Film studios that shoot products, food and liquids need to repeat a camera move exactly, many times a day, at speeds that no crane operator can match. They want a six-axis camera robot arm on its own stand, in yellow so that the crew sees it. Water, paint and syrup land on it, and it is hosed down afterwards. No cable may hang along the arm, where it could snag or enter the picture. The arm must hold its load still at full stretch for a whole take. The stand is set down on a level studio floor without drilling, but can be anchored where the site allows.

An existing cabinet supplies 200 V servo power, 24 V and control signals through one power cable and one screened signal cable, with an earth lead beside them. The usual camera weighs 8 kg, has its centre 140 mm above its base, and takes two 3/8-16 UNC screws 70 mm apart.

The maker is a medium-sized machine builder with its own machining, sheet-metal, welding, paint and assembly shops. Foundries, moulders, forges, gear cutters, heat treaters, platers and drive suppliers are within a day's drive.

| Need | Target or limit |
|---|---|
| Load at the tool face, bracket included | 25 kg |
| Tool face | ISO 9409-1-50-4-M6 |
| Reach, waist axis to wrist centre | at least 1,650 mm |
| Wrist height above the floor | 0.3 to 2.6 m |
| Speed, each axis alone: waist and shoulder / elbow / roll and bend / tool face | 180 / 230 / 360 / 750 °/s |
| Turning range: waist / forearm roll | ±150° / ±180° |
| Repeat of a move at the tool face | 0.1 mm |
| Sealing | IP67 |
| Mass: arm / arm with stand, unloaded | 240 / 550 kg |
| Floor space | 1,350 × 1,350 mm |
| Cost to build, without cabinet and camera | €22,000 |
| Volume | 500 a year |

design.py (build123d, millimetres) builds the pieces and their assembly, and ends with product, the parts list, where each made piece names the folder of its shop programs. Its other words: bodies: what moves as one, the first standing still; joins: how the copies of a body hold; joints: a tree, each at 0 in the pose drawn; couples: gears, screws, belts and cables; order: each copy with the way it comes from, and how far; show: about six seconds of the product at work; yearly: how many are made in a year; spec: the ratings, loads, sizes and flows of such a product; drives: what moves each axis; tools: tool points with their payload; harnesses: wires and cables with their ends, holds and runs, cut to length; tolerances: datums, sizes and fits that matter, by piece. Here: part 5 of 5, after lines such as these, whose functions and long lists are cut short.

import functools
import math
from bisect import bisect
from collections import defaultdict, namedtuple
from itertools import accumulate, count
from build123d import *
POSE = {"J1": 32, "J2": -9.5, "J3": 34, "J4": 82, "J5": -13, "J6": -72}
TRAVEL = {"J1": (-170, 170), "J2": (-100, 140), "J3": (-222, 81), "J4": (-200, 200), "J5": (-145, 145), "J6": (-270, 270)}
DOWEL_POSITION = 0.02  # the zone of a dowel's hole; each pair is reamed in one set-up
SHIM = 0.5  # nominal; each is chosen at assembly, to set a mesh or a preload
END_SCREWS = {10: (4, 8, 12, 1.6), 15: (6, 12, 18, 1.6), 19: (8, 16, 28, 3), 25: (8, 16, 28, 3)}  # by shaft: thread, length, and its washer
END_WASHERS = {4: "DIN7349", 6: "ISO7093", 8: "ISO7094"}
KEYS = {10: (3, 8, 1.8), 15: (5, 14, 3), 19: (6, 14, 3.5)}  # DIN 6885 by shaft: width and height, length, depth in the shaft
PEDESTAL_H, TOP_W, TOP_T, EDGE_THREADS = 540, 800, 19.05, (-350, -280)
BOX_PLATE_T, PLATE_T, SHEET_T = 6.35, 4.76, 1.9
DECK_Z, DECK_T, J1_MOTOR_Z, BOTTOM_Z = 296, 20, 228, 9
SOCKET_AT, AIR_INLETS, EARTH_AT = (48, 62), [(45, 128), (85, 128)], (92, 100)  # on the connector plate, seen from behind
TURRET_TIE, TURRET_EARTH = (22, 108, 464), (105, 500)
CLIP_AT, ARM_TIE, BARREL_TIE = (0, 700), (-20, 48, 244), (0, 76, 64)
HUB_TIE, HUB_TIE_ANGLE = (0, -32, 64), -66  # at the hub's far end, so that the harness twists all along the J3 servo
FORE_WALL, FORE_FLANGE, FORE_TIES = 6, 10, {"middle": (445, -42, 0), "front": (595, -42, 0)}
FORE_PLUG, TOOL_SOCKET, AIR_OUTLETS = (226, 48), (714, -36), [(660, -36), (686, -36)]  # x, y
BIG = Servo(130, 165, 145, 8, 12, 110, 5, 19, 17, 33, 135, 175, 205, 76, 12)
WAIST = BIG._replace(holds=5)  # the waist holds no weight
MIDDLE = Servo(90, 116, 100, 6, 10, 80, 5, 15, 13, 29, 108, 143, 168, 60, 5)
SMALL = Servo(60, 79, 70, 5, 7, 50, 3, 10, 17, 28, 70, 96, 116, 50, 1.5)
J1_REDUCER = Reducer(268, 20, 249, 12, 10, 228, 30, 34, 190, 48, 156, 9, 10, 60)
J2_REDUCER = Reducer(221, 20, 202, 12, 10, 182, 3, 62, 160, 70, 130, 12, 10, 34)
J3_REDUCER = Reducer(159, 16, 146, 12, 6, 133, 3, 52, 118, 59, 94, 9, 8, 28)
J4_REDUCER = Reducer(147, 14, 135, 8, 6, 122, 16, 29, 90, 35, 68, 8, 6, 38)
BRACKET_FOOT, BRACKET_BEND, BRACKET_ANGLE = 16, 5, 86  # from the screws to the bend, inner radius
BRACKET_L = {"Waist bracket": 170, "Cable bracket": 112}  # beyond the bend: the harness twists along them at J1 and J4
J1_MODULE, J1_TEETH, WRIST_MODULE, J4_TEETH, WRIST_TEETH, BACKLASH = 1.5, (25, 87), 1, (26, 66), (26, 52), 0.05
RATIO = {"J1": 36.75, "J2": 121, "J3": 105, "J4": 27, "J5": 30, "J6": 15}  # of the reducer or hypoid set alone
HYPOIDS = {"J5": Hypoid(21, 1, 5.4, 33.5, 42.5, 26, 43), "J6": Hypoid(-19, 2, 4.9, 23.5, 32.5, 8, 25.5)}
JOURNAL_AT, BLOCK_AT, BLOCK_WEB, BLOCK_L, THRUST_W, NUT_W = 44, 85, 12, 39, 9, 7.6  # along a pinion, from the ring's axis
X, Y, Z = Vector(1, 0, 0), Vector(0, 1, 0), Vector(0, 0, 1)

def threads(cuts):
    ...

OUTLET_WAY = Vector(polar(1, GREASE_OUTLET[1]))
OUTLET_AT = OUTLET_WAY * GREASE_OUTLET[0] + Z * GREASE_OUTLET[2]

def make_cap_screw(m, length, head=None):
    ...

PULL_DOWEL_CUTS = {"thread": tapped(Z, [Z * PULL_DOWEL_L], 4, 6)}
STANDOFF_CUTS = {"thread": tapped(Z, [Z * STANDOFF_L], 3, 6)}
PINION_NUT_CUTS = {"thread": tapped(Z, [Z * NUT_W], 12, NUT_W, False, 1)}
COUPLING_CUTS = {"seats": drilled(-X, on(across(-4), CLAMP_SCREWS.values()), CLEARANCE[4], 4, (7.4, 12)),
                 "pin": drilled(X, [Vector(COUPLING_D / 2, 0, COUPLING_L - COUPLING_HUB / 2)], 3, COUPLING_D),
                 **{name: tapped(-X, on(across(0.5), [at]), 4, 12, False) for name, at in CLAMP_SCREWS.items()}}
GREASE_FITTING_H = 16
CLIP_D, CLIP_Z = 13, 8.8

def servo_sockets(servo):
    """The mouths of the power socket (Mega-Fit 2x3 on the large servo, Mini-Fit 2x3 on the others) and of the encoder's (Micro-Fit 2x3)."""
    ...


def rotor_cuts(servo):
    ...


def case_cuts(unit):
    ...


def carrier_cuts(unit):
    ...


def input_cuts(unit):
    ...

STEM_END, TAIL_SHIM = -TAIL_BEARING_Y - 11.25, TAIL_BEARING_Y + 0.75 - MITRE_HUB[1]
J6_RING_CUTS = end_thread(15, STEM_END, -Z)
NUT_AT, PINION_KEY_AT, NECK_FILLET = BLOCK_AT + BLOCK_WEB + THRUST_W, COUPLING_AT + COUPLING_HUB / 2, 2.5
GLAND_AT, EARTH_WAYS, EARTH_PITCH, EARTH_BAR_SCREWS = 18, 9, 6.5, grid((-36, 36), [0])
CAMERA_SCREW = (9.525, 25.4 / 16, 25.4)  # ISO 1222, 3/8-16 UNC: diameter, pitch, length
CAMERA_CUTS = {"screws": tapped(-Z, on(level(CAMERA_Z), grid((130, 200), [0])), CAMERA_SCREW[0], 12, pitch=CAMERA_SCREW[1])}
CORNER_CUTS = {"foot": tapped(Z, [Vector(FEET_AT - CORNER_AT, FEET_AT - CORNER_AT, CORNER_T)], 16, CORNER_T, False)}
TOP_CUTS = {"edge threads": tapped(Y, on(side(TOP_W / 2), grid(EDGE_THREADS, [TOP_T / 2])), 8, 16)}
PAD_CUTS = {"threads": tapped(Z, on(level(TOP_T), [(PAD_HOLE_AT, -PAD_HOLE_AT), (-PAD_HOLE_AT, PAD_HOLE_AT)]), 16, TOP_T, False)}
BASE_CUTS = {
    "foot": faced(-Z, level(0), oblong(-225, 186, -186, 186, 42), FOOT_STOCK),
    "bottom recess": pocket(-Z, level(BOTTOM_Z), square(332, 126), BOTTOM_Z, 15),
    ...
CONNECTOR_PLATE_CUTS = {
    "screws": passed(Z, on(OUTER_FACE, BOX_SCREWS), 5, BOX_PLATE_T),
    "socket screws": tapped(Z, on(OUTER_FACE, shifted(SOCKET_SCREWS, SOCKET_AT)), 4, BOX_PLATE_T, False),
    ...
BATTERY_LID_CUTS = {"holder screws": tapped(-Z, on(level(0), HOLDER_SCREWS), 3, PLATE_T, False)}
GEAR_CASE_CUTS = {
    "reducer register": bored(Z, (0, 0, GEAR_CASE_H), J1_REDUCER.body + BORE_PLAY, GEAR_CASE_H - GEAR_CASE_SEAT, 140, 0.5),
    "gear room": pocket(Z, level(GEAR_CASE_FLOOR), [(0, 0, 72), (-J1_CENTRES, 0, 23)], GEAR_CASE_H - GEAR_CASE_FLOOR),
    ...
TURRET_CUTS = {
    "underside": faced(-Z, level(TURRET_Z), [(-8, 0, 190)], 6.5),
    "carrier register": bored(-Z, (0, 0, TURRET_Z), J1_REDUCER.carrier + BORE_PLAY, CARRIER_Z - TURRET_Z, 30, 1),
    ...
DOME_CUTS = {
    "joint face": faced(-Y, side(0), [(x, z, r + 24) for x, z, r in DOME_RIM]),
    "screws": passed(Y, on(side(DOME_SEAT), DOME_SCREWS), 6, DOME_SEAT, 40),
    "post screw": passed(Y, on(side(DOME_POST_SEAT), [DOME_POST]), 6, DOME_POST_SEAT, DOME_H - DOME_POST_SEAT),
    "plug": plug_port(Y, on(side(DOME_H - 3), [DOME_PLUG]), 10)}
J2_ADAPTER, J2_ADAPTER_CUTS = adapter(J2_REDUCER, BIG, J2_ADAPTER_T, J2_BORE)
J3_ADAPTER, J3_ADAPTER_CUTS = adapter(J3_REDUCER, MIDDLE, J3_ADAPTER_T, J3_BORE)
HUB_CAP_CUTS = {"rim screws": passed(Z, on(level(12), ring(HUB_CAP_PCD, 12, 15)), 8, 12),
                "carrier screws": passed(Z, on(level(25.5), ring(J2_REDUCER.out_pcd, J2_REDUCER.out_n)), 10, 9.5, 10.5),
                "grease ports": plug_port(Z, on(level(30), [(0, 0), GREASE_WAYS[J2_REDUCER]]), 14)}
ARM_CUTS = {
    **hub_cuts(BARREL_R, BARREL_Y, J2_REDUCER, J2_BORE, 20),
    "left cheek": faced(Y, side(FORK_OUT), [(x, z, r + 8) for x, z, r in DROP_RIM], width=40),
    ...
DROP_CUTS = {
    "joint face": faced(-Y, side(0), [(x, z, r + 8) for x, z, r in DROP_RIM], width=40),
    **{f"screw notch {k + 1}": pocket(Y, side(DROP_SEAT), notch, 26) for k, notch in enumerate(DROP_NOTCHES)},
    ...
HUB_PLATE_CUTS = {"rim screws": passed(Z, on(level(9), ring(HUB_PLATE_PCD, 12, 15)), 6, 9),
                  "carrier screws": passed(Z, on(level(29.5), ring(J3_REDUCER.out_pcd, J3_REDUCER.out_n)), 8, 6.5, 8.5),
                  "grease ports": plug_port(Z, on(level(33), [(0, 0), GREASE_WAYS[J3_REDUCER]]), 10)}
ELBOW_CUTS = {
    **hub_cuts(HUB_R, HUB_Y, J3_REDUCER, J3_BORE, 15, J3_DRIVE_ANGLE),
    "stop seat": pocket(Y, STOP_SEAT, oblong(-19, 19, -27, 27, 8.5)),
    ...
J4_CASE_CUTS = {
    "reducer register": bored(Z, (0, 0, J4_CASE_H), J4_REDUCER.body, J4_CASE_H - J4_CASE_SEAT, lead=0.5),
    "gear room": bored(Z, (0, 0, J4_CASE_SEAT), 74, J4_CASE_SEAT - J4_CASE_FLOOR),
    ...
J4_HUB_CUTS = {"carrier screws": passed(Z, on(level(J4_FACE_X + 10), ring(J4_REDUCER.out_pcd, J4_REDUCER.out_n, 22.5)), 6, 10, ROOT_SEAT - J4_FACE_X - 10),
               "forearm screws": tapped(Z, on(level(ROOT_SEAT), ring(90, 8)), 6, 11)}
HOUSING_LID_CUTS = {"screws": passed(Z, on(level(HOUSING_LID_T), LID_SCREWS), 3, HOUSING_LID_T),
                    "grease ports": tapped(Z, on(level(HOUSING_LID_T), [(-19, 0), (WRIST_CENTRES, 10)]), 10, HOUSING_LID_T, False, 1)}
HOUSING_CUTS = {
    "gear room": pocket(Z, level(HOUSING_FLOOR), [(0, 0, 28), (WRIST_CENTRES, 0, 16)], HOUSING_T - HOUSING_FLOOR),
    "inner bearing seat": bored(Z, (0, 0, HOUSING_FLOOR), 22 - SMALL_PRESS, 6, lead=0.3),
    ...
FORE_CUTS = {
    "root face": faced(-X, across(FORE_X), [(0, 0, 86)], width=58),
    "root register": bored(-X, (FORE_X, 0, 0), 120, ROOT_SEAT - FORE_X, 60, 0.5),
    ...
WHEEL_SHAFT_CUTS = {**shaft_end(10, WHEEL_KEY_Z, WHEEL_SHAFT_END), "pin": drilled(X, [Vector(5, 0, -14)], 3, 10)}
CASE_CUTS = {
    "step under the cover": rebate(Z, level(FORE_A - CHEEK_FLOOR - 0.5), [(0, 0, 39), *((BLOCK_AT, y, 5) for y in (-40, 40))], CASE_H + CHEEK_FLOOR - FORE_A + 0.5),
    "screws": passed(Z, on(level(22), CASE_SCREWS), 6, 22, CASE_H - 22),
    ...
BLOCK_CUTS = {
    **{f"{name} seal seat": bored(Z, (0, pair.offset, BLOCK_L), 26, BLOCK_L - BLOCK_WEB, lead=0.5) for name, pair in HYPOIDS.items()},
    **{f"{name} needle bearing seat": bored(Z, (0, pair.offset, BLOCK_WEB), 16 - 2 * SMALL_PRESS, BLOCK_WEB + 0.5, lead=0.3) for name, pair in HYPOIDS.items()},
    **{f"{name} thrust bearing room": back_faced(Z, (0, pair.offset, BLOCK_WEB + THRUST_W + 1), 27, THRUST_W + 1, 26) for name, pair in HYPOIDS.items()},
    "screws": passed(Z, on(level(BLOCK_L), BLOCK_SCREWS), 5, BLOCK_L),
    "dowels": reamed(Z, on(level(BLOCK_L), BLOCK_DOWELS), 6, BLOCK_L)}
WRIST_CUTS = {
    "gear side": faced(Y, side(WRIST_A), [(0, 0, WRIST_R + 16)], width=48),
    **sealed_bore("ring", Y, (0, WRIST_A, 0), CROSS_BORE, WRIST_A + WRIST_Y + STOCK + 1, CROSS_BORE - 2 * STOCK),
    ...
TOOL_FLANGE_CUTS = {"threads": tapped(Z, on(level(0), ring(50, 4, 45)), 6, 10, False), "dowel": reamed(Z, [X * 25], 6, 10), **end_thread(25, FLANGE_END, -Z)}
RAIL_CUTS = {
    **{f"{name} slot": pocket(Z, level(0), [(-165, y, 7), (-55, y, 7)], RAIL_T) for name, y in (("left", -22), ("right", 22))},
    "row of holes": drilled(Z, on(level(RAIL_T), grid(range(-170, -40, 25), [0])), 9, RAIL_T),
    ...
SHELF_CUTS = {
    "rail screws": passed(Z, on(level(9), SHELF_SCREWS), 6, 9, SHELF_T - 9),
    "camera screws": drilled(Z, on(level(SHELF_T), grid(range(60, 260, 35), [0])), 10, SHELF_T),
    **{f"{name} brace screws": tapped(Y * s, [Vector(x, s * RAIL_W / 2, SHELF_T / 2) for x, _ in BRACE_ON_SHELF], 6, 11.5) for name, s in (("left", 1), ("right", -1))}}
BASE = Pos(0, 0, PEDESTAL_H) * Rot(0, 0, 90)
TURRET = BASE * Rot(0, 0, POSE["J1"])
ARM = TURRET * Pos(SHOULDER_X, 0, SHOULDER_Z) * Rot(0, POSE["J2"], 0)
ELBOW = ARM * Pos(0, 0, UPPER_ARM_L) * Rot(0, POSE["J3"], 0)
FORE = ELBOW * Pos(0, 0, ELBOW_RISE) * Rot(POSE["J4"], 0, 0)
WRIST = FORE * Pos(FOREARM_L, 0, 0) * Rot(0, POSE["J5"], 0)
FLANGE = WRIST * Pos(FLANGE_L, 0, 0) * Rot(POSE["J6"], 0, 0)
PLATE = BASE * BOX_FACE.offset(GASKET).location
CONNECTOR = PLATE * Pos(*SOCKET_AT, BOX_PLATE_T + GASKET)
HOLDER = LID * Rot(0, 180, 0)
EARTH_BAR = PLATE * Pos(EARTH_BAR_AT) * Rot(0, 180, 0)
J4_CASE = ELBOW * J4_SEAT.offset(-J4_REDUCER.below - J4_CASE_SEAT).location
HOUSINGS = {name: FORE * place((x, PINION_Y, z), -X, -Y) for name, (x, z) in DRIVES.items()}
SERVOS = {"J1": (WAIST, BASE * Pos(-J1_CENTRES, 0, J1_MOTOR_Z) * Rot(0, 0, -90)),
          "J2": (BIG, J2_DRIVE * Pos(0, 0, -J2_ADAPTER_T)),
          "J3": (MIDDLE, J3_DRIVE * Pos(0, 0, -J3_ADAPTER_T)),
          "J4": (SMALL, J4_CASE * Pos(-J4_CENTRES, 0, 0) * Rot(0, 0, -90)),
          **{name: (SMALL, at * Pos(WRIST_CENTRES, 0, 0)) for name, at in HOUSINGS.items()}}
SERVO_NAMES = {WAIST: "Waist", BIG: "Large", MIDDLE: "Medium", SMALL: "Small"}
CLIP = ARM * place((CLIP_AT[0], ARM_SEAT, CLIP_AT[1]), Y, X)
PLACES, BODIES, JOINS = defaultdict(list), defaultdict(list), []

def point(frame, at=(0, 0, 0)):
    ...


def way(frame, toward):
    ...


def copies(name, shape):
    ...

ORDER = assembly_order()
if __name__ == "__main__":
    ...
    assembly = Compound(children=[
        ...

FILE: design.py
        *copies("Screw M8x20", make_cap_screw(8, 20)),  # Screw M8x20
        *copies("Screw M8x25", make_cap_screw(8, 25)),  # Screw M8x25
        *copies("Screw M10x25", make_cap_screw(10, 25)),  # Screw M10x25
        *copies("Screw M10x35", make_cap_screw(10, 35)),  # Screw M10x35
        *copies("Screw M10x55", make_cap_screw(10, 55)),  # Screw M10x55
        *copies("Screw M10x80", make_cap_screw(10, 80)),  # Screw M10x80
    ])

YELLOW, DARK, GREY, BLACK = "#f4c80c paint", "#35373b paint", "#c6c8ca paint", "#17181a anodised aluminium"
CAST, BAR, STEEL, ALLOY = "aluminium A356", "aluminium 6061-T6", "mild steel S235", "alloy steel 42CrMo4"
MADE = {  # material, finish, cuts
    **{name: (STEEL, GREY, {}) for name in ("Sole plate", "Leg", "Cross rail", "Side rail", "Skid", "Gusset", "Anchor lug")},
    "Top plate": (STEEL, GREY, TOP_CUTS), "Top pad": (STEEL, GREY, PAD_CUTS), "Corner block": (STEEL, GREY, CORNER_CUTS),
    "Base": ("cast iron", DARK, BASE_CUTS), "Connector plate": (STEEL, DARK, CONNECTOR_PLATE_CUTS), "Bottom plate": (STEEL, DARK, {}),
    "Battery lid": (STEEL, DARK, BATTERY_LID_CUTS), "Stop cover": ("steel DC01", DARK, {}),
    "Turret": ("ductile iron", YELLOW, TURRET_CUTS), "Turret cover": (CAST, YELLOW, DOME_CUTS), "Hub cap": (BAR, YELLOW, HUB_CAP_CUTS),
    "Upper arm": (CAST, YELLOW, ARM_CUTS), "Arm cover": (CAST, YELLOW, DROP_CUTS), "Hatch": ("aluminium 5052-H32", YELLOW, {}),
    "Elbow": (CAST, YELLOW, ELBOW_CUTS), "Elbow cover": (CAST, YELLOW, {}), "Stop block": (STEEL, YELLOW, {}),
    "Forearm": (CAST, YELLOW, FORE_CUTS), "Gear cover": (CAST, YELLOW, {}), "Cable cover": (CAST, YELLOW, {}), "Wrist": (CAST, YELLOW, WRIST_CUTS),
    "Gear case": (BAR, "aluminium", GEAR_CASE_CUTS), "J2 adapter": (BAR, "aluminium", J2_ADAPTER_CUTS), "J3 adapter": (BAR, "aluminium", J3_ADAPTER_CUTS),
    "Hub plate": (BAR, "aluminium", HUB_PLATE_CUTS), "J4 gear case": (BAR, "aluminium", J4_CASE_CUTS), "Drive housing": (BAR, "aluminium", HOUSING_CUTS),
    "Pinion block": (BAR, "aluminium", {}), "Output housing": (BAR, BLACK, {}), "Wrist gear case": (BAR, "aluminium", CASE_CUTS),
    "Housing lid": (BAR, "aluminium", HOUSING_LID_CUTS), **{name: (STEEL, "zinc steel", {}) for name in BRACKET_L},
    **{name: (ALLOY, "bright steel", {}) for name in ("Centre gear", "J1 pinion", "J4 gear", "Wrist wheel", "Wrist pinion")},
    **{name: (ALLOY, "bright steel", {}) for name in ("Cable tube", "Cable pipe", "J5 drive shaft", "J6 drive shaft", "Inner spacer", "Spacer")},
    **{name: (ALLOY, "blackened steel", {}) for name in ("Bearing sleeve", "Stop pin")},
    # Tracks of lip seals are induction-hardened, and plunge-ground with the seats beside them; pieces whose track the weather reaches take a thin dense chrome.
    "Trunnion": (ALLOY, "chrome", {}), "Wrist trunnion": (ALLOY, "chrome", {}), "J4 hub": (ALLOY, "chrome", J4_HUB_CUTS), "Tool flange": (ALLOY, "chrome", TOOL_FLANGE_CUTS),
    "Wheel shaft": (ALLOY, "bright steel", WHEEL_SHAFT_CUTS),
    **{f"{name} gasket": ("rubber NBR", "black rubber", {}) for name in ("Box", "Battery", "Bottom", "Turret", "Arm", "Hatch", "Elbow", "Forearm", "Housing")},
    "Stop pad": ("rubber NBR", "black rubber", {}), "Shoulder pad": ("rubber NBR", "black rubber", {}), "Encoder board": ("FR4", "green plastic", {}),
    "Camera rail": (BAR, BLACK, RAIL_CUTS), "Camera shelf": (BAR, BLACK, SHELF_CUTS), "Brace": (BAR, "#1c2f8f anodised aluminium", {})}


def bought(name, finish, grams, material="steel", cuts={}, male=None):
    thread = [{"male": True, "d": male[0], "pitch": male[1], "from": Z * male[2], "to": Z * male[3]}] if male else threads(cuts)
    return {"bought": name, "finish": finish, "material": material, "grams": grams, **({"threads": thread} if thread else {})}


def servo_pieces(servo, name, grams):
    parts = {"stator": ("black paint", 0.55, {}), "rotor": ("bright steel", 0.25, rotor_cuts(servo)), "brake": ("dark grey paint", 0.16, {}), "encoder": ("#c0281e plastic", 0.04, {})}
    return {f"{SERVO_NAMES[servo]} servo {part}": bought(f"AC servo motor {name}, with shaft seal, 24 V holding brake of {servo.holds} N m and absolute encoder", finish,
                                                         round(share * grams), "plastic" if part == "encoder" else "steel", cuts)
            for part, (finish, share, cuts) in parts.items()}


def reducer_pieces(joint, unit, name, grams, shares=(0.36, 0.615, 0.02)):
    parts = {"case": case_cuts(unit), "carrier": carrier_cuts(unit), "input gear": input_cuts(unit)}
    return {f"{joint} reducer {part}": bought(f"{name}, {RATIO[joint]} to 1, with main bearings and seal", "ground steel", round(share * grams), cuts=cuts)
            for (part, cuts), share in zip(parts.items(), shares)}


def bearing_pieces(piece, name, outer, inner):
    return {f"{piece} outer ring": bought(name, "ground steel", outer, "bearing steel"), f"{piece} inner ring": bought(name, "ground steel", inner, "bearing steel")}


STANDARD = {"Screw": ("ISO4762", "blackened steel"), "Button screw": ("ISO7380", "zinc steel"), "O-ring": ("ORING", "black rubber")}
CAMERA = "cinema camera kit with lens, rods, finder, transmitter and battery"
SOCKET = ("modular heavy-duty connector set, size 16B, 250 V: 6 contacts of 40 A, 25 of 10 A, a screened module of 27, a leading earth contact, "
          "bulkhead housing with two levers, and hood with two M25 glands")
BIG_RATING = ("130 flange, 200 V, 2.7 kW, 12 N m and 16.5 A at stall, 4500 rpm at most", 11000)
SEALS = [(10, 26, 7, 6), (14, 22, 4, 2), (28, 40, 7, 10), (40, 52, 7, 14), (68, 80, 5, 17), (120, 150, 12, 160), (150, 180, 8, 130)]  # shaft, bore, width, grams
BOUGHT = {
    **{name: {"bought": name.replace(kind, code), "finish": finish} for name in PLACES for kind, (code, finish) in STANDARD.items() if name.startswith(kind)},
    **{name: {"bought": code} for name, code in {"Base bolt": "ISO4017 M16x120", "Nut M16": "ISO4032 M16", "Lock nut M16": "ISO4035 M16", "Washer M16": "ISO7089 M16",
                                                 "Dowel": "ISO2338 6x16", "Stop dowel": "ISO2338 8x20", "Earth screw": "ISO4762 M5x8", "Set screw": "ISO4026 M6x25"}.items()},
    **bearing_pieces("Bearing 32005", "taper roller bearing 32005, 25 x 47 x 15", 36, 74), **bearing_pieces("Bearing 30202", "taper roller bearing 30202, 15 x 35 x 11.75", 16, 34),
    **{f"Thrust bearing {part} washer": bought("axial ball bearing 12 x 26 x 9, 10.4 kN", "ground steel", grams, "bearing steel") for part, grams in (("housing", 8), ("shaft", 14))},
    "Bearing HK2012": bought("drawn cup needle bearing HK2012, 20 x 26 x 12", "bright steel", 14, "bearing steel"),
    "Bearing HK1210": bought("drawn cup needle bearing HK1210, 12 x 16 x 10", "bright steel", 4.6, "bearing steel"),
    **{f"Shim {d}x{od}": bought(f"shim ring {d} x {od} x {t}, hardened steel, in steps of 0.01", "ground steel", round((od * od - d * d) * t / 162, 1))
       for d, od, t in ((12, 20, SHIM), (25, 35, SHIM), (70, 76, SHIM), (15, 21, TAIL_SHIM))},
    **bearing_pieces("Bearing 7900", "angular contact ball bearing 7900, 10 x 22 x 6, 30 degrees, greased", 5, 4),
    **{f"Key {w}x{length}": bought(f"parallel key DIN6885 A {w} x {w} x {length}, steel C45", "bright steel", round(w * w * length / 140, 1), "steel C45") for w, length, _ in KEYS.values()},
    **{f"End washer M{m}": bought(f"large washer {END_WASHERS[m]} M{m}, {d} x {t}, zinc steel", "zinc steel", round(d * d * t / 185, 1)) for m, _, d, t in END_SCREWS.values()},
    **{f"Shaft seal {d}x{od}": bought(f"rotary shaft seal {d} x {od} x {w}, type AS with dust lip, fkm", "black rubber", grams, "rubber") for d, od, w, grams in SEALS},
    **servo_pieces(BIG, *BIG_RATING), **servo_pieces(WAIST, *BIG_RATING),
    **servo_pieces(MIDDLE, "90 flange, 200 V, 1.3 kW, 4.5 N m and 7 A at stall, 5000 rpm at most", 4800),
    **servo_pieces(SMALL, "60 flange, 200 V, 0.5 kW, 1.4 N m and 2.6 A at stall, 5000 rpm at most", 1600),
    **reducer_pieces("J1", J1_REDUCER, "hollow cycloidal reducer, 980 N m", 15000, (0.36, 0.615, 0.05)),
    **reducer_pieces("J2", J2_REDUCER, "cycloidal reducer, 1225 N m", 13900),
    **reducer_pieces("J3", J3_REDUCER, "cycloidal reducer, 412 N m", 6300),
    **reducer_pieces("J4", J4_REDUCER, "hollow cycloidal reducer, 98 N m", 4400, (0.5, 0.43, 0.07)),
    **{f"{joint} hypoid {part}": bought(f"hypoid gear pair, {2 * pair.outer:g} ring, {RATIO[joint]} to 1, case-hardened and lapped", "ground steel", grams, "hardened steel, 60 HRC", **words)
       for (joint, pair), ring_grams, cuts in zip(HYPOIDS.items(), (355, 460), ({}, J6_RING_CUTS))
       for part, grams, words in (("ring", ring_grams, {"cuts": cuts}), ("pinion", 155, {"male": (12, 1, NUT_AT - 2, NUT_AT + NUT_W + 1)}))},
    "Mitre gear": bought("mitre gear, module 3, 20 teeth, face 14, splined bore, case-hardened and ground", "ground steel", 170, "hardened steel, 60 HRC"),
    "Pinion nut": bought("all-metal self-locking hexagon nut M12x1, 17 across flats", "zinc steel", 7.5, cuts=PINION_NUT_CUTS),
    "Coupling": bought("backlash-free jaw coupling 30 x 35 with clamping hubs, bore 10 with keyway and 12.7 cross-drilled, 12.5 N m, 1 mm of end float",
                       "aluminium", 50, "aluminium", COUPLING_CUTS),
    "End cap": bought("sealing end cap 35 x 7, nbr on steel", "black rubber", 7, "rubber"),
    **bearing_pieces("Trunnion bearing", "slim ball bearing 150 x 176 x 13, clearance C3, greased", 211, 253),
    **bearing_pieces("Wrist bearing", "thin section bearing 70 x 86 x 8, angular, sealed, 6.8 kN", 45, 50),
    **{name: {**bought(f"slotted spring pin ISO 8752 3 x {length}, heavy duty, 6.32 kN", "oiled spring steel", grams, "spring steel"), "flexible": True}
       for name, length, grams in (("Spring pin", 14, 0.5), ("Coupling pin", 28, 1))},
    "Pull dowel": bought("dowel pin with pulling thread M4 and air flat, ISO 8735 6 m6 x 20", "ground steel", 3.7, cuts=PULL_DOWEL_CUTS),
    "Bonded seal": bought("bonded seal M6, 6.7 x 11 x 1, nitrile, 400 bar", "zinc steel", 0.35),  # its rubber lip is drawn in one with the ring
    "Bonded seal M4": bought("bonded seal M4, 4.5 x 7 x 1, nitrile, 400 bar", "zinc steel", 0.15),
    "Standoff": bought("blind self-clinching standoff M3 x 12, for a 4.2 hole", "zinc steel", 1, cuts=STANDOFF_CUTS),
    "Sealing ring": bought("flat sealing ring DIN 7603 10 x 14 x 1, copper, for M10", "copper", 0.6, "copper"),
    "Plug": bought("screw plug DIN908 M10x1, steel, hexagon socket 5", "zinc steel", 7.3, male=(10, 1, 0, -8)),
    "Taper plug": bought("taper screw plug DIN906 M10x1, steel, hexagon socket 5", "zinc steel", 4, male=(10, 1, 0, -8)),
    "Grease fitting": bought("push-in lubrication fitting M10x1 taper, 6 mm tube, 150 bar", "brass", 13, "brass", male=(10, 1, 2, -7)),
    "Camera screw": bought("socket cap screw 3/8-16 UNC x 1 in, ASME B18.3", "blackened steel", 22, male=(*CAMERA_SCREW[:2], 0, -CAMERA_SCREW[2])),
    "Earth bar": bought(f"brass earth bar, {EARTH_WAYS} screw terminals to 10 mm2, 63 A", "brass", 50, "brass"),
    "Eye bolt": bought("eye bolt DIN580 M10, 230 kg, steel C15E, zinc-plated", "zinc steel", 93, male=(10, 1.5, 0, -17)),
    "Levelling foot": bought("levelling foot M16 x 50, base 80, 800 kg", "blackened steel", 180, male=(16, 2, 35, 85)),
    "Clip band": bought("cushioned cable clip for a 13 mm bundle, M5", "zinc steel", 6.8),
    "Clip liner": bought("cushioned cable clip for a 13 mm bundle, M5", "black rubber", 1.7, "rubber"),
    "Air fitting": bought("bulkhead push-in pneumatic fitting M12x1 with O-ring, 6 mm to 4 mm tube, 10 bar", "brass", 40, "brass", male=(12, 1, 0, -18)),
    "Tool socket": bought("M12 panel socket, 5 pins, thread M16x1.5 with O-ring, solder cups, 60 V, 4 A", "nickel", 22, "brass", male=(16, 1.5, 0, -15)),
    "Socket housing": bought(SOCKET, "#8d9094 paint", 150, "aluminium"), "Socket insert": bought(SOCKET, "light grey plastic", 110, "PC"),
    "Hood": bought(SOCKET, "#8d9094 paint", 380, "aluminium"), "Socket gasket": bought("flange gasket, size 16B, nbr", "black rubber", 3, "rubber"),
    "Cell holder": bought("battery holder 4 x C, 114 x 58 x 19, leads, 6 V", "black plastic", 38, "PP"), "Cell": bought("alkaline cell C, LR14, 1.5 V", "#b87333 paint", 66),
    **{name: bought(CAMERA, finish, grams, "aluminium", CAMERA_CUTS if name == "Camera" else {}) for name, finish, grams in (
        ("Camera", "#1b1c1f paint", 4600), ("Lens", "#101012 paint", 1300), ("Camera battery", "#26272b plastic", 1200), ("Viewfinder", "#1b1c1f plastic", 800), ("Lens rod", "aluminium", 170))}}

AXES = {"J1": ("frame", "turret", TURRET, Z), "J2": ("turret", "upper arm", ARM, Y), "J3": ("upper arm", "elbow", ELBOW, Y),
        "J4": ("elbow", "forearm", FORE, X), "J5": ("forearm", "wrist", WRIST, Y), "J6": ("wrist", "flange", FLANGE, X)}
RATINGS = {"J1": (980, 2450, 205), "J2": (1225, 3060, 205), "J3": (400, 1020, 260), "J4": (60, 150, 415), "J5": (60, 150, 415), "J6": (32, 80, 880)}  # rated, peak, speed; cycloidals pass 85%, hypoids 75%
MOTOR_ON = {"J1": "frame", "J2": "upper arm", "J3": "elbow", "J4": "elbow", "J5": "forearm", "J6": "forearm"}
SHOT = [(90, 35, 30, 0, -60, 0), (-85, 20, 10, 45, -40, -35), (-20, -25, -20, 0, 60, 0), (10, 5, 5, -120, 20, 200), POSE.values()]


def hinge(name, link, moves, frame, axis):
    return {"name": name, "type": "hinge", "on": link, "moves": moves, "at": frame.position, "axis": way(frame, axis)}


def couple(follows, drive, ratio, follower, driver, unit=False):
    """The two pieces' copies are those on the bodies that these joints move."""
    found = lambda piece, joint: next((name for name in BODIES[AXES[joint][1] if joint in AXES else joint] if name.startswith(piece + "-")), piece + "-1")
    return {"follows": follows, "drive": drive, "ratio": ratio, "between": [found(follower, follows), found(driver, drive)], **({"unit": True} if unit else {})}


# The controller's cabinet feeds everything through the hooded connector, by a power cable and a screened signal cable;
# its stop buttons ramp the axes down, then cut the amplifiers and drop the brakes (stop category 1, IEC 60204-1).
# On a power cut the amplifiers ramp down on the arm's own energy, while a buffer keeps the brakes' 24 V.
#   servo phases, 200 V, from one amplifier each: J1 and J2 16.5 A (40 at peak), J3 7 A, J4 to J6 2.6 A; loose wires to each servo's power socket
#   brakes, 24 V, from one output each: 0.9 A at most; two wires to the same socket
#   protective earth: from the connector's leading contact, which also bonds its hood, to the earth bar, and from there to each servo and the turret
#   encoders, 5 V, 0.75 A in all, fused on the encoder board; one screened cable each, with its data pair and the 6 V of the four cells;
#   the screens run from the encoders' cases over the board to the connector's screened module, and are earthed there
#   tool line, 24 V, 1 A, with a trigger and a tally signal, and two air lines, to the forearm's socket and fittings
POWER = {BIG: ("Mega-Fit", "AWG12", 16.5, "AWG16", 0.9), MIDDLE: ("Mini-Fit", "AWG18", 7, "AWG24", 0.6), SMALL: ("Mini-Fit", "AWG22", 2.6, "AWG24", 0.3)}  # plug; wire and amps of a phase and of the brake
POWER[WAIST] = POWER[BIG]
TOOL_LINE = [("+24V", "brown", 1), ("TRIGGER", "white", 0.05), ("0V TOOL", "blue", 1), ("TALLY", "black", 0.05)]


def end(copy, by, frame, at, out, row=None, **words):
    return {"on": copy, "by": by, "at": point(frame, at), "out": way(frame, out), **({"row": way(frame, row)} if row else {}), **words}


def tie(copy, frame, at, along):
    return {**({"tie": copy} if copy else {}), "at": point(frame, at), "along": way(frame, along)}


def led(frame, *points):
    return [point(frame, p) for p in points]


def tied(*via):
    return {"via": list(via), "cover": "ties"}


def sleeved(*via):
    return {"via": list(via), "cover": "braid"}


def bracket_tie(name, bundle):
    bend = PLACES[name][0] * Pos(BRACKET_FOOT, 0, PLATE_T + BRACKET_BEND) * Rot(0, -BRACKET_ANGLE, 0)
    return tie(f"{name}-1", bend, (BRACKET_L[name] - 18, 0, -BRACKET_BEND - PLATE_T - bundle / 2), X)

def arm_connections():
    pins, bench = defaultdict(lambda: count(1)), "Earth bar-1"  # the connector plate is wired before it is fitted
    pin = lambda source: f"{source}.{next(pins[source])}"
    ends = {**{module: end("Socket housing-1", f"heavy-duty {n}", CONNECTOR, (x, 0, -8), -Z, X, drawn="Socket insert-1", amps=amps)
               for module, n, x, amps in (("main module", 6, 26, 40), ("socket", 25, 4, 10), ("signal module", 27, -18, 4))},
            "leading earth": end("Socket insert-1", "ferrule", CONNECTOR, (-37, 0, -8), -Z),
            "earth bar": end("Earth bar-1", "ferrule", EARTH_BAR, (0, -4.5, 5), -Y, X, pitch=EARTH_PITCH, after=bench), "signals": {"board": "Encoder board-1", "ref": "J7"},
            "turret bond": end("Earth screw-1", "ring M5", TURRET, TURRET_CUTS["earth"].at[0], -Z, Y),
            "tool": end("Tool socket-1", "solder", FORE, (*TOOL_SOCKET, 51), -Z, Y, pitch=2.5),
            **{f"inlet {k}": end(f"Air fitting-{k + 3}", "fitting", PLATE, (*at, BOX_PLATE_T - 18), -Z, after=bench) for k, at in enumerate(AIR_INLETS)},
            **{f"outlet {k}": end(f"Air fitting-{k + 1}", "fitting", FORE, (*at, 48), -Z) for k, at in enumerate(AIR_OUTLETS)}}
    from_module = lambda lines: [[net, str(next(pins["signal module"])), str(k + 1), colour, amps] for k, (net, colour, amps) in enumerate(lines)]
    pair = lambda joint: [(f"{joint}_A", "violet", 0.02), (f"{joint}_B", "grey", 0.02)]
    screen = ("SCREEN", "black", 0)
    wires = [["PE", pin("earth bar"), "leading earth.1", "4 mm2 green-yellow"], ["PE", pin("earth bar"), "turret bond.1", f"{POWER[BIG][1]} PTFE green-yellow"]]
    cables = [{"kind": "12x0.14+2x0.34 screened twisted-pair cable", "d": 6.7, "from": "signal module", "to": "signals",
               "cores": from_module([("+5V IN", "red 0.34 mm2", 0.75), ("GND", "black 0.34 mm2", 0.75), *(line for joint in SERVOS for line in pair(joint)), screen])},
              {"kind": "4x0.14 robot cable", "d": 3.4, "from": "signal module", "to": "tool", "cores": from_module(TOOL_LINE)},
              *({"kind": "PU hose 4x2.5", "d": 4, "from": f"inlet {k}", "to": f"outlet {k}"} for k in range(2))]
    for joint, (servo, at) in SERVOS.items():
        (plug, size, amps, brake_size, brake), (power, signal), rotor = POWER[servo], servo_sockets(servo), BODIES[f"{joint} rotor"][0]
        ends[f"{joint} power"] = end(rotor.replace("rotor", "brake"), f"{plug} 2x3", at, power, X, Y, keyed="lead length and label")
        ends[f"{joint} encoder"] = end(rotor.replace("rotor", "encoder"), "Micro-Fit 2x3", at, signal, X, Y, keyed="lead length and label")
        ends[f"{joint} board"] = {"board": "Encoder board-1", "ref": joint, "keyed": "axis number on plug and board"}
        cores = [*((f"{joint} {phase}", "main module" if servo in (BIG, WAIST) else "socket", f"{size} PTFE {colour}", amps) for phase, colour in zip("UVW", ("red", "white", "black"))),
                 ("PE", "earth bar", f"{size} PTFE green-yellow", 0),
                 *((f"{joint} BRAKE{pole}", "socket", f"{brake_size} PTFE {colour}", brake) for pole, colour in (("+", "orange"), ("-", "blue")))]
        wires += [[net, pin(source), f"{joint} power.{n + 1}", wire, load] for n, (net, source, wire, load) in enumerate(cores)]
        cores = [("+5V", "red 0.25 mm2", 0.13), ("GND", "black 0.25 mm2", 0.13), *pair(joint), ("VBAT", "brown", 0.001), screen]
        cables.append({"kind": "3x0.08+2x0.25 screened twisted-pair robot cable", "d": 3.7, "from": f"{joint} board", "to": f"{joint} encoder",
                       "cores": [[net, str(n + 1), str(n + 1), colour, load] for n, (net, colour, load) in enumerate(cores)]})
    return {"ends": ends, "wires": wires, "cables": cables}


def arm_harness():
    holds = {"base": tie(None, BASE, (-85, -100, 150), X), "bracket": bracket_tie("Waist bracket", 18),
             "turret": tie("Turret-1", TURRET, TURRET_TIE, Y), "barrel": tie("Upper arm-1", ARM, BARREL_TIE, (Z - Y).normalized()),
             "trunk": tie("Upper arm-1", ARM, ARM_TIE, Z), "cheek": {"by": "Clip liner-1", **tie(None, CLIP, (0, 0, CLIP_Z), Y)},
             "hub": tie("Elbow-1", ELBOW * Rot(0, HUB_TIE_ANGLE, 0), HUB_TIE, -Y), "elbow": bracket_tie("Cable bracket", 12),
             **{name: tie("Forearm-1", FORE, at, X) for name, at in FORE_TIES.items()}}
    runs = [tied("main module", 160, *led(BASE, (-150, -88, 80)), "base"), tied("socket", 165, *led(BASE, (-150, -72, 85)), "base"),
            ["signal module", 175, *led(BASE, (-160, -55, 90)), "base"], ["signal module", 195, *led(BASE, (-162, -32, 100), (-152, -42, 160)), "signals"],
            ["leading earth", 160, *led(BASE, (-178, 5, 90)), "earth bar"], tied("earth bar", 240, *led(BASE, (-182, 25, 135), (-160, -50, 125)), "base"),
            *([f"{joint} board", length, "base"] for joint, length in zip(SERVOS, (140, 135, 125, 120, 110, 110))),
            ["inlet 0", 125, *led(BASE, (-145, -70, 135)), "base"], ["inlet 1", 115, "base"],
            # These three have the slack that lets the connector plate come away with its board.
            tied("base", 210, *led(BASE, (-20, -120, 120), (-60, -122, 78)), "J1 power"), ["base", 250, *led(BASE, (-10, -115, 105), (-60, -105, 45)), "J1 encoder"],
            tied("base", 355, *led(BASE, (10, -112, 135), (35, -100, 60), (14, -42, 22)), "bracket"),
            sleeved("bracket", 480, *led(BASE, (0, 0, 230), (0, 0, 390)), *led(TURRET, (5, 20, 444)), "turret"),
            ["turret", 150, *led(TURRET, (45, 145, 452), (88, 148, 445)), "turret bond"],
            sleeved("turret", 395, *led(TURRET, (48, 190, 508), (68, 215, 590), (75, 165, 648)), *led(ARM, (0, 115, 25)), "barrel"),
            ["barrel", 190, *led(ARM, (45, 50, 85), (95, 38, 35)), "J2 power"], ["barrel", 190, *led(ARM, (40, 66, 85), (85, 68, 35)), "J2 encoder"],
            tied("barrel", 205, *led(ARM, (-5, 55, 120)), "trunk"), tied("trunk", 475, *led(ARM, (-10, 68, 480), (0, 116, 610)), "cheek"),
            sleeved("cheek", 430, *led(ARM, (5, 160, 790), (5, 172, 860)), *led(ELBOW, (-20, 115, 10), (-54, 40, 24)), "hub"),
            tied("hub", 230, *led(ELBOW, (-42, -66, 48), (-22, -25, 75), (5, 20, 90)), "J3 power"),
            ["hub", 260, *led(ELBOW, (-46, -62, 52), (-30, -10, 75), (-5, 45, 90)), "J3 encoder"],
            ["elbow", 140, *led(ELBOW, (20, -30, 116), (12, -68, 145)), "J4 power"], ["elbow", 150, *led(ELBOW, (16, -32, 114), (-8, -66, 140)), "J4 encoder"],
            tied("hub", 200, *led(ELBOW, (-62, -68, 56), (-72, -42, 92), (-52, -6, 112)), "elbow"),
            sleeved("elbow", 475, *led(FORE, (90, 0, 0), (200, 0, 0), (320, -18, 0)), "middle"), ["middle", 155, *led(FORE, (520, -45, 0)), "front"],
            ["middle", 70, *led(FORE, (472, -44, 15)), "J5 power"], ["middle", 95, *led(FORE, (488, -44, 15)), "J5 encoder"],
            ["front", 85, *led(FORE, (642, -44, -14)), "J6 power"], ["front", 110, *led(FORE, (658, -44, -14)), "J6 encoder"],
            ["front", 155, *led(FORE, (690, -38, 8)), "tool"], ["front", 100, *led(FORE, (645, -40, 10)), "outlet 0"], ["front", 125, *led(FORE, (668, -40, 10)), "outlet 1"]]
    return {"name": "Arm", "after": "@connector plate", "holds": holds, "runs": runs, **arm_connections()}


def loose_end(at):
    return {"by": "open", "at": point(BASE, at), "out": way(BASE, X)}


def robot_cable(name, kind, d, s, amps):
    y = -SOCKET_AT[0] - s * GLAND_AT
    return {"name": name, "ends": {"hood": end("Hood-1", "mould", CONNECTOR, (s * GLAND_AT, 0, 129), Z), "cabinet": loose_end((-860, y - 8, d / 2 + 2 - PEDESTAL_H))},
            "runs": [["hood", 880, *led(BASE, (-410, y - 4, 25), (-462, y - 8, -74), (-531, y - 8, -216), (-640, y - 8, -440)), "cabinet"]],
            "cables": [{"kind": kind, "d": d, "from": "hood", "to": "cabinet", "amps": amps}]}


HARNESSES = [
    arm_harness(),
    {"name": "Grease line", "after": "Waist bracket-1",
     "ends": {name: end(f"Grease fitting-{k + 1}", "fitting", PLACES["Grease fitting"][k], Z * GREASE_FITTING_H, Z) for k, name in enumerate(("gear case", "inlet"))},
     "runs": [["inlet", 300, *led(BASE, (-165, 60, 195), (-85, 90, 165), (-10, 70, 172)), "gear case"]], "cables": [{"kind": "PA hose 6x4", "d": 6, "from": "inlet", "to": "gear case"}]},
    {"name": "Battery", "after": "@connector plate",
     "ends": {"cells": end("Cell holder-1", "lead", HOLDER, (20, 56, 19), Z, X, pitch=3), "board": {"board": "Encoder board-1", "ref": "J8"}},
     "runs": [["cells", 280, *led(BASE, (-40, -95, 195), (-120, -90, 215)), "board"]],
     "wires": [["BAT", "cells.1", "board.1", "AWG24 red", 0.01], ["GND", "cells.2", "board.2", "AWG24 black", 0.01]]},
    robot_cable("Power cable", "black robot power cable", 18, -1, 16.5), robot_cable("Signal cable", "black screened robot signal cable", 14, 1, 1),
    {"name": "Earth lead",
     "ends": {"stud": end("Earth screw-2", "ring M5", PLATE, (*EARTH_AT, BOX_PLATE_T), (X + Y).normalized(), Z), "cabinet": loose_end((-860, -100, 4 - PEDESTAL_H))},
     "runs": [["stud", 1110, *led(BASE, (-255, -130, 135), (-350, -105, 85), (-440, -95, 0), (-520, -100, -230), (-630, -100, -460)), "cabinet"]],
     "wires": [["PE", "stud.1", "cabinet.1", "6 mm2 green-yellow"]]}]


def dowel_holes(*cuts):
    return {"features": [{"at": p - cut.up * (cut.depth / 2), "d": cut.d, "size": "H7", "position": DOWEL_POSITION} for cut in cuts for p in cut.at]}


def reducer_register(cuts):
    """It sets the centre distance of the spur pair."""
    cut = cuts["reducer register"]
    return {"features": [{"at": cut.at[0] - cut.up * (cut.depth / 2), "d": cut.d, "size": "H8"}]}


product = {
    "name": "Six-axis camera robot",
    "yearly": 500,
    "pieces": {**{name: {"folder": name.lower().replace(" ", "_"), "material": material, "finish": finish, **({"threads": threads(cuts)} if cuts else {})}
                  for name, (material, finish, cuts) in MADE.items()}, **BOUGHT},
    "bodies": dict(BODIES),
    # Screws, dowels and sleeves go in with a locking sealant, which also closes through holes, and the pinion block takes flange sealant; neither is listed
    "joins": JOINS,
    "joints": [*({**hinge(name, *AXES[name]), "range": [end - POSE[name] for end in TRAVEL[name]]} for name in AXES),
               hinge("J1 input", "frame", "J1 input", BASE * Pos(0, 0, DECK_Z), Z), hinge("J4 input", "elbow", "J4 input", J4_CASE, Z), hinge("J6 ring", "wrist", "J6 ring", WRIST, Y),
               *(hinge(f"{name} pinion", MOTOR_ON[name], f"{name} pinion", at, Z) for name, at in HOUSINGS.items()),
               *(hinge(f"{name} rotor", MOTOR_ON[name], f"{name} rotor", at, Z) for name, (_, at) in SERVOS.items())],
    "couples": [*(couple(f"{name} input", name, -RATIO[name], f"{name} reducer input gear", f"{name} reducer carrier", True) for name in ("J1", "J4")),
                couple("J1 rotor", "J1 input", -J1_TEETH[1] / J1_TEETH[0], "J1 pinion", "Centre gear"),
                couple("J4 rotor", "J4 input", -J4_TEETH[1] / J4_TEETH[0], "Wrist pinion", "J4 gear"),
                *(couple(f"{name} rotor", name, RATIO[name], f"{name} reducer input gear", f"{name} reducer carrier", True) for name in ("J2", "J3")),
                couple("J6 ring", "J6", 1, "Mitre gear", "Mitre gear"),
                *(couple(f"{name} pinion", "J6 ring" if name == "J6" else name, RATIO[name], f"{name} hypoid pinion", f"{name} hypoid ring") for name in HOUSINGS),
                *(couple(f"{name} rotor", f"{name} pinion", -WRIST_TEETH[1] / WRIST_TEETH[0], "Wrist pinion", "Wrist wheel") for name in HOUSINGS)],
    "drives": [{"joint": name, "by": [BODIES[f"{name} rotor"][0].replace("rotor", "stator"), BODIES[f"{name} rotor"][0]], "rated": rated, "peak": peak, "speed": speed, "brake": True,
                **({"with": "J5"} if name == "J6" else {})} for name, (rated, peak, speed) in RATINGS.items()],
    "tools": [{"on": "Tool flange-1", "at": FLANGE.position, "payload_kg": 25}],  # the camera and its bracket are part of this load
    "tolerances": {"Forearm": dowel_holes(FORE_CUTS["case dowels"]), "Wrist gear case": dowel_holes(CASE_CUTS["dowels"], CASE_CUTS["block dowels"]),
                   "Pinion block": dowel_holes(BLOCK_CUTS["dowels"]), "J4 gear case": reducer_register(J4_CASE_CUTS)},
    "order": ORDER,
    "harnesses": HARNESSES,
    "show": [{"move": {name: angle - POSE[name] for name, angle in zip(POSE, pose)}, "seconds": 1.5} for pose in SHOT],
    # 210 kg of arm; the pedestal (280) and the camera with its bracket (11) are estimates
    "spec": {"grams": 501000, "ip": 67, "loads": [{"on": "Tool flange-1", "newtons": 245, "way": -Z, "at": FLANGE.position}], "mates": [["Tool flange-1", "PCD 50"]],
             "flows": [{"of": "grease", "bar": 0.3, "in": PLACES["Grease fitting"][0].position, "out": point(TURRET, OUTLET_AT - OUTLET_WAY * 12), "bore": 3}]}}
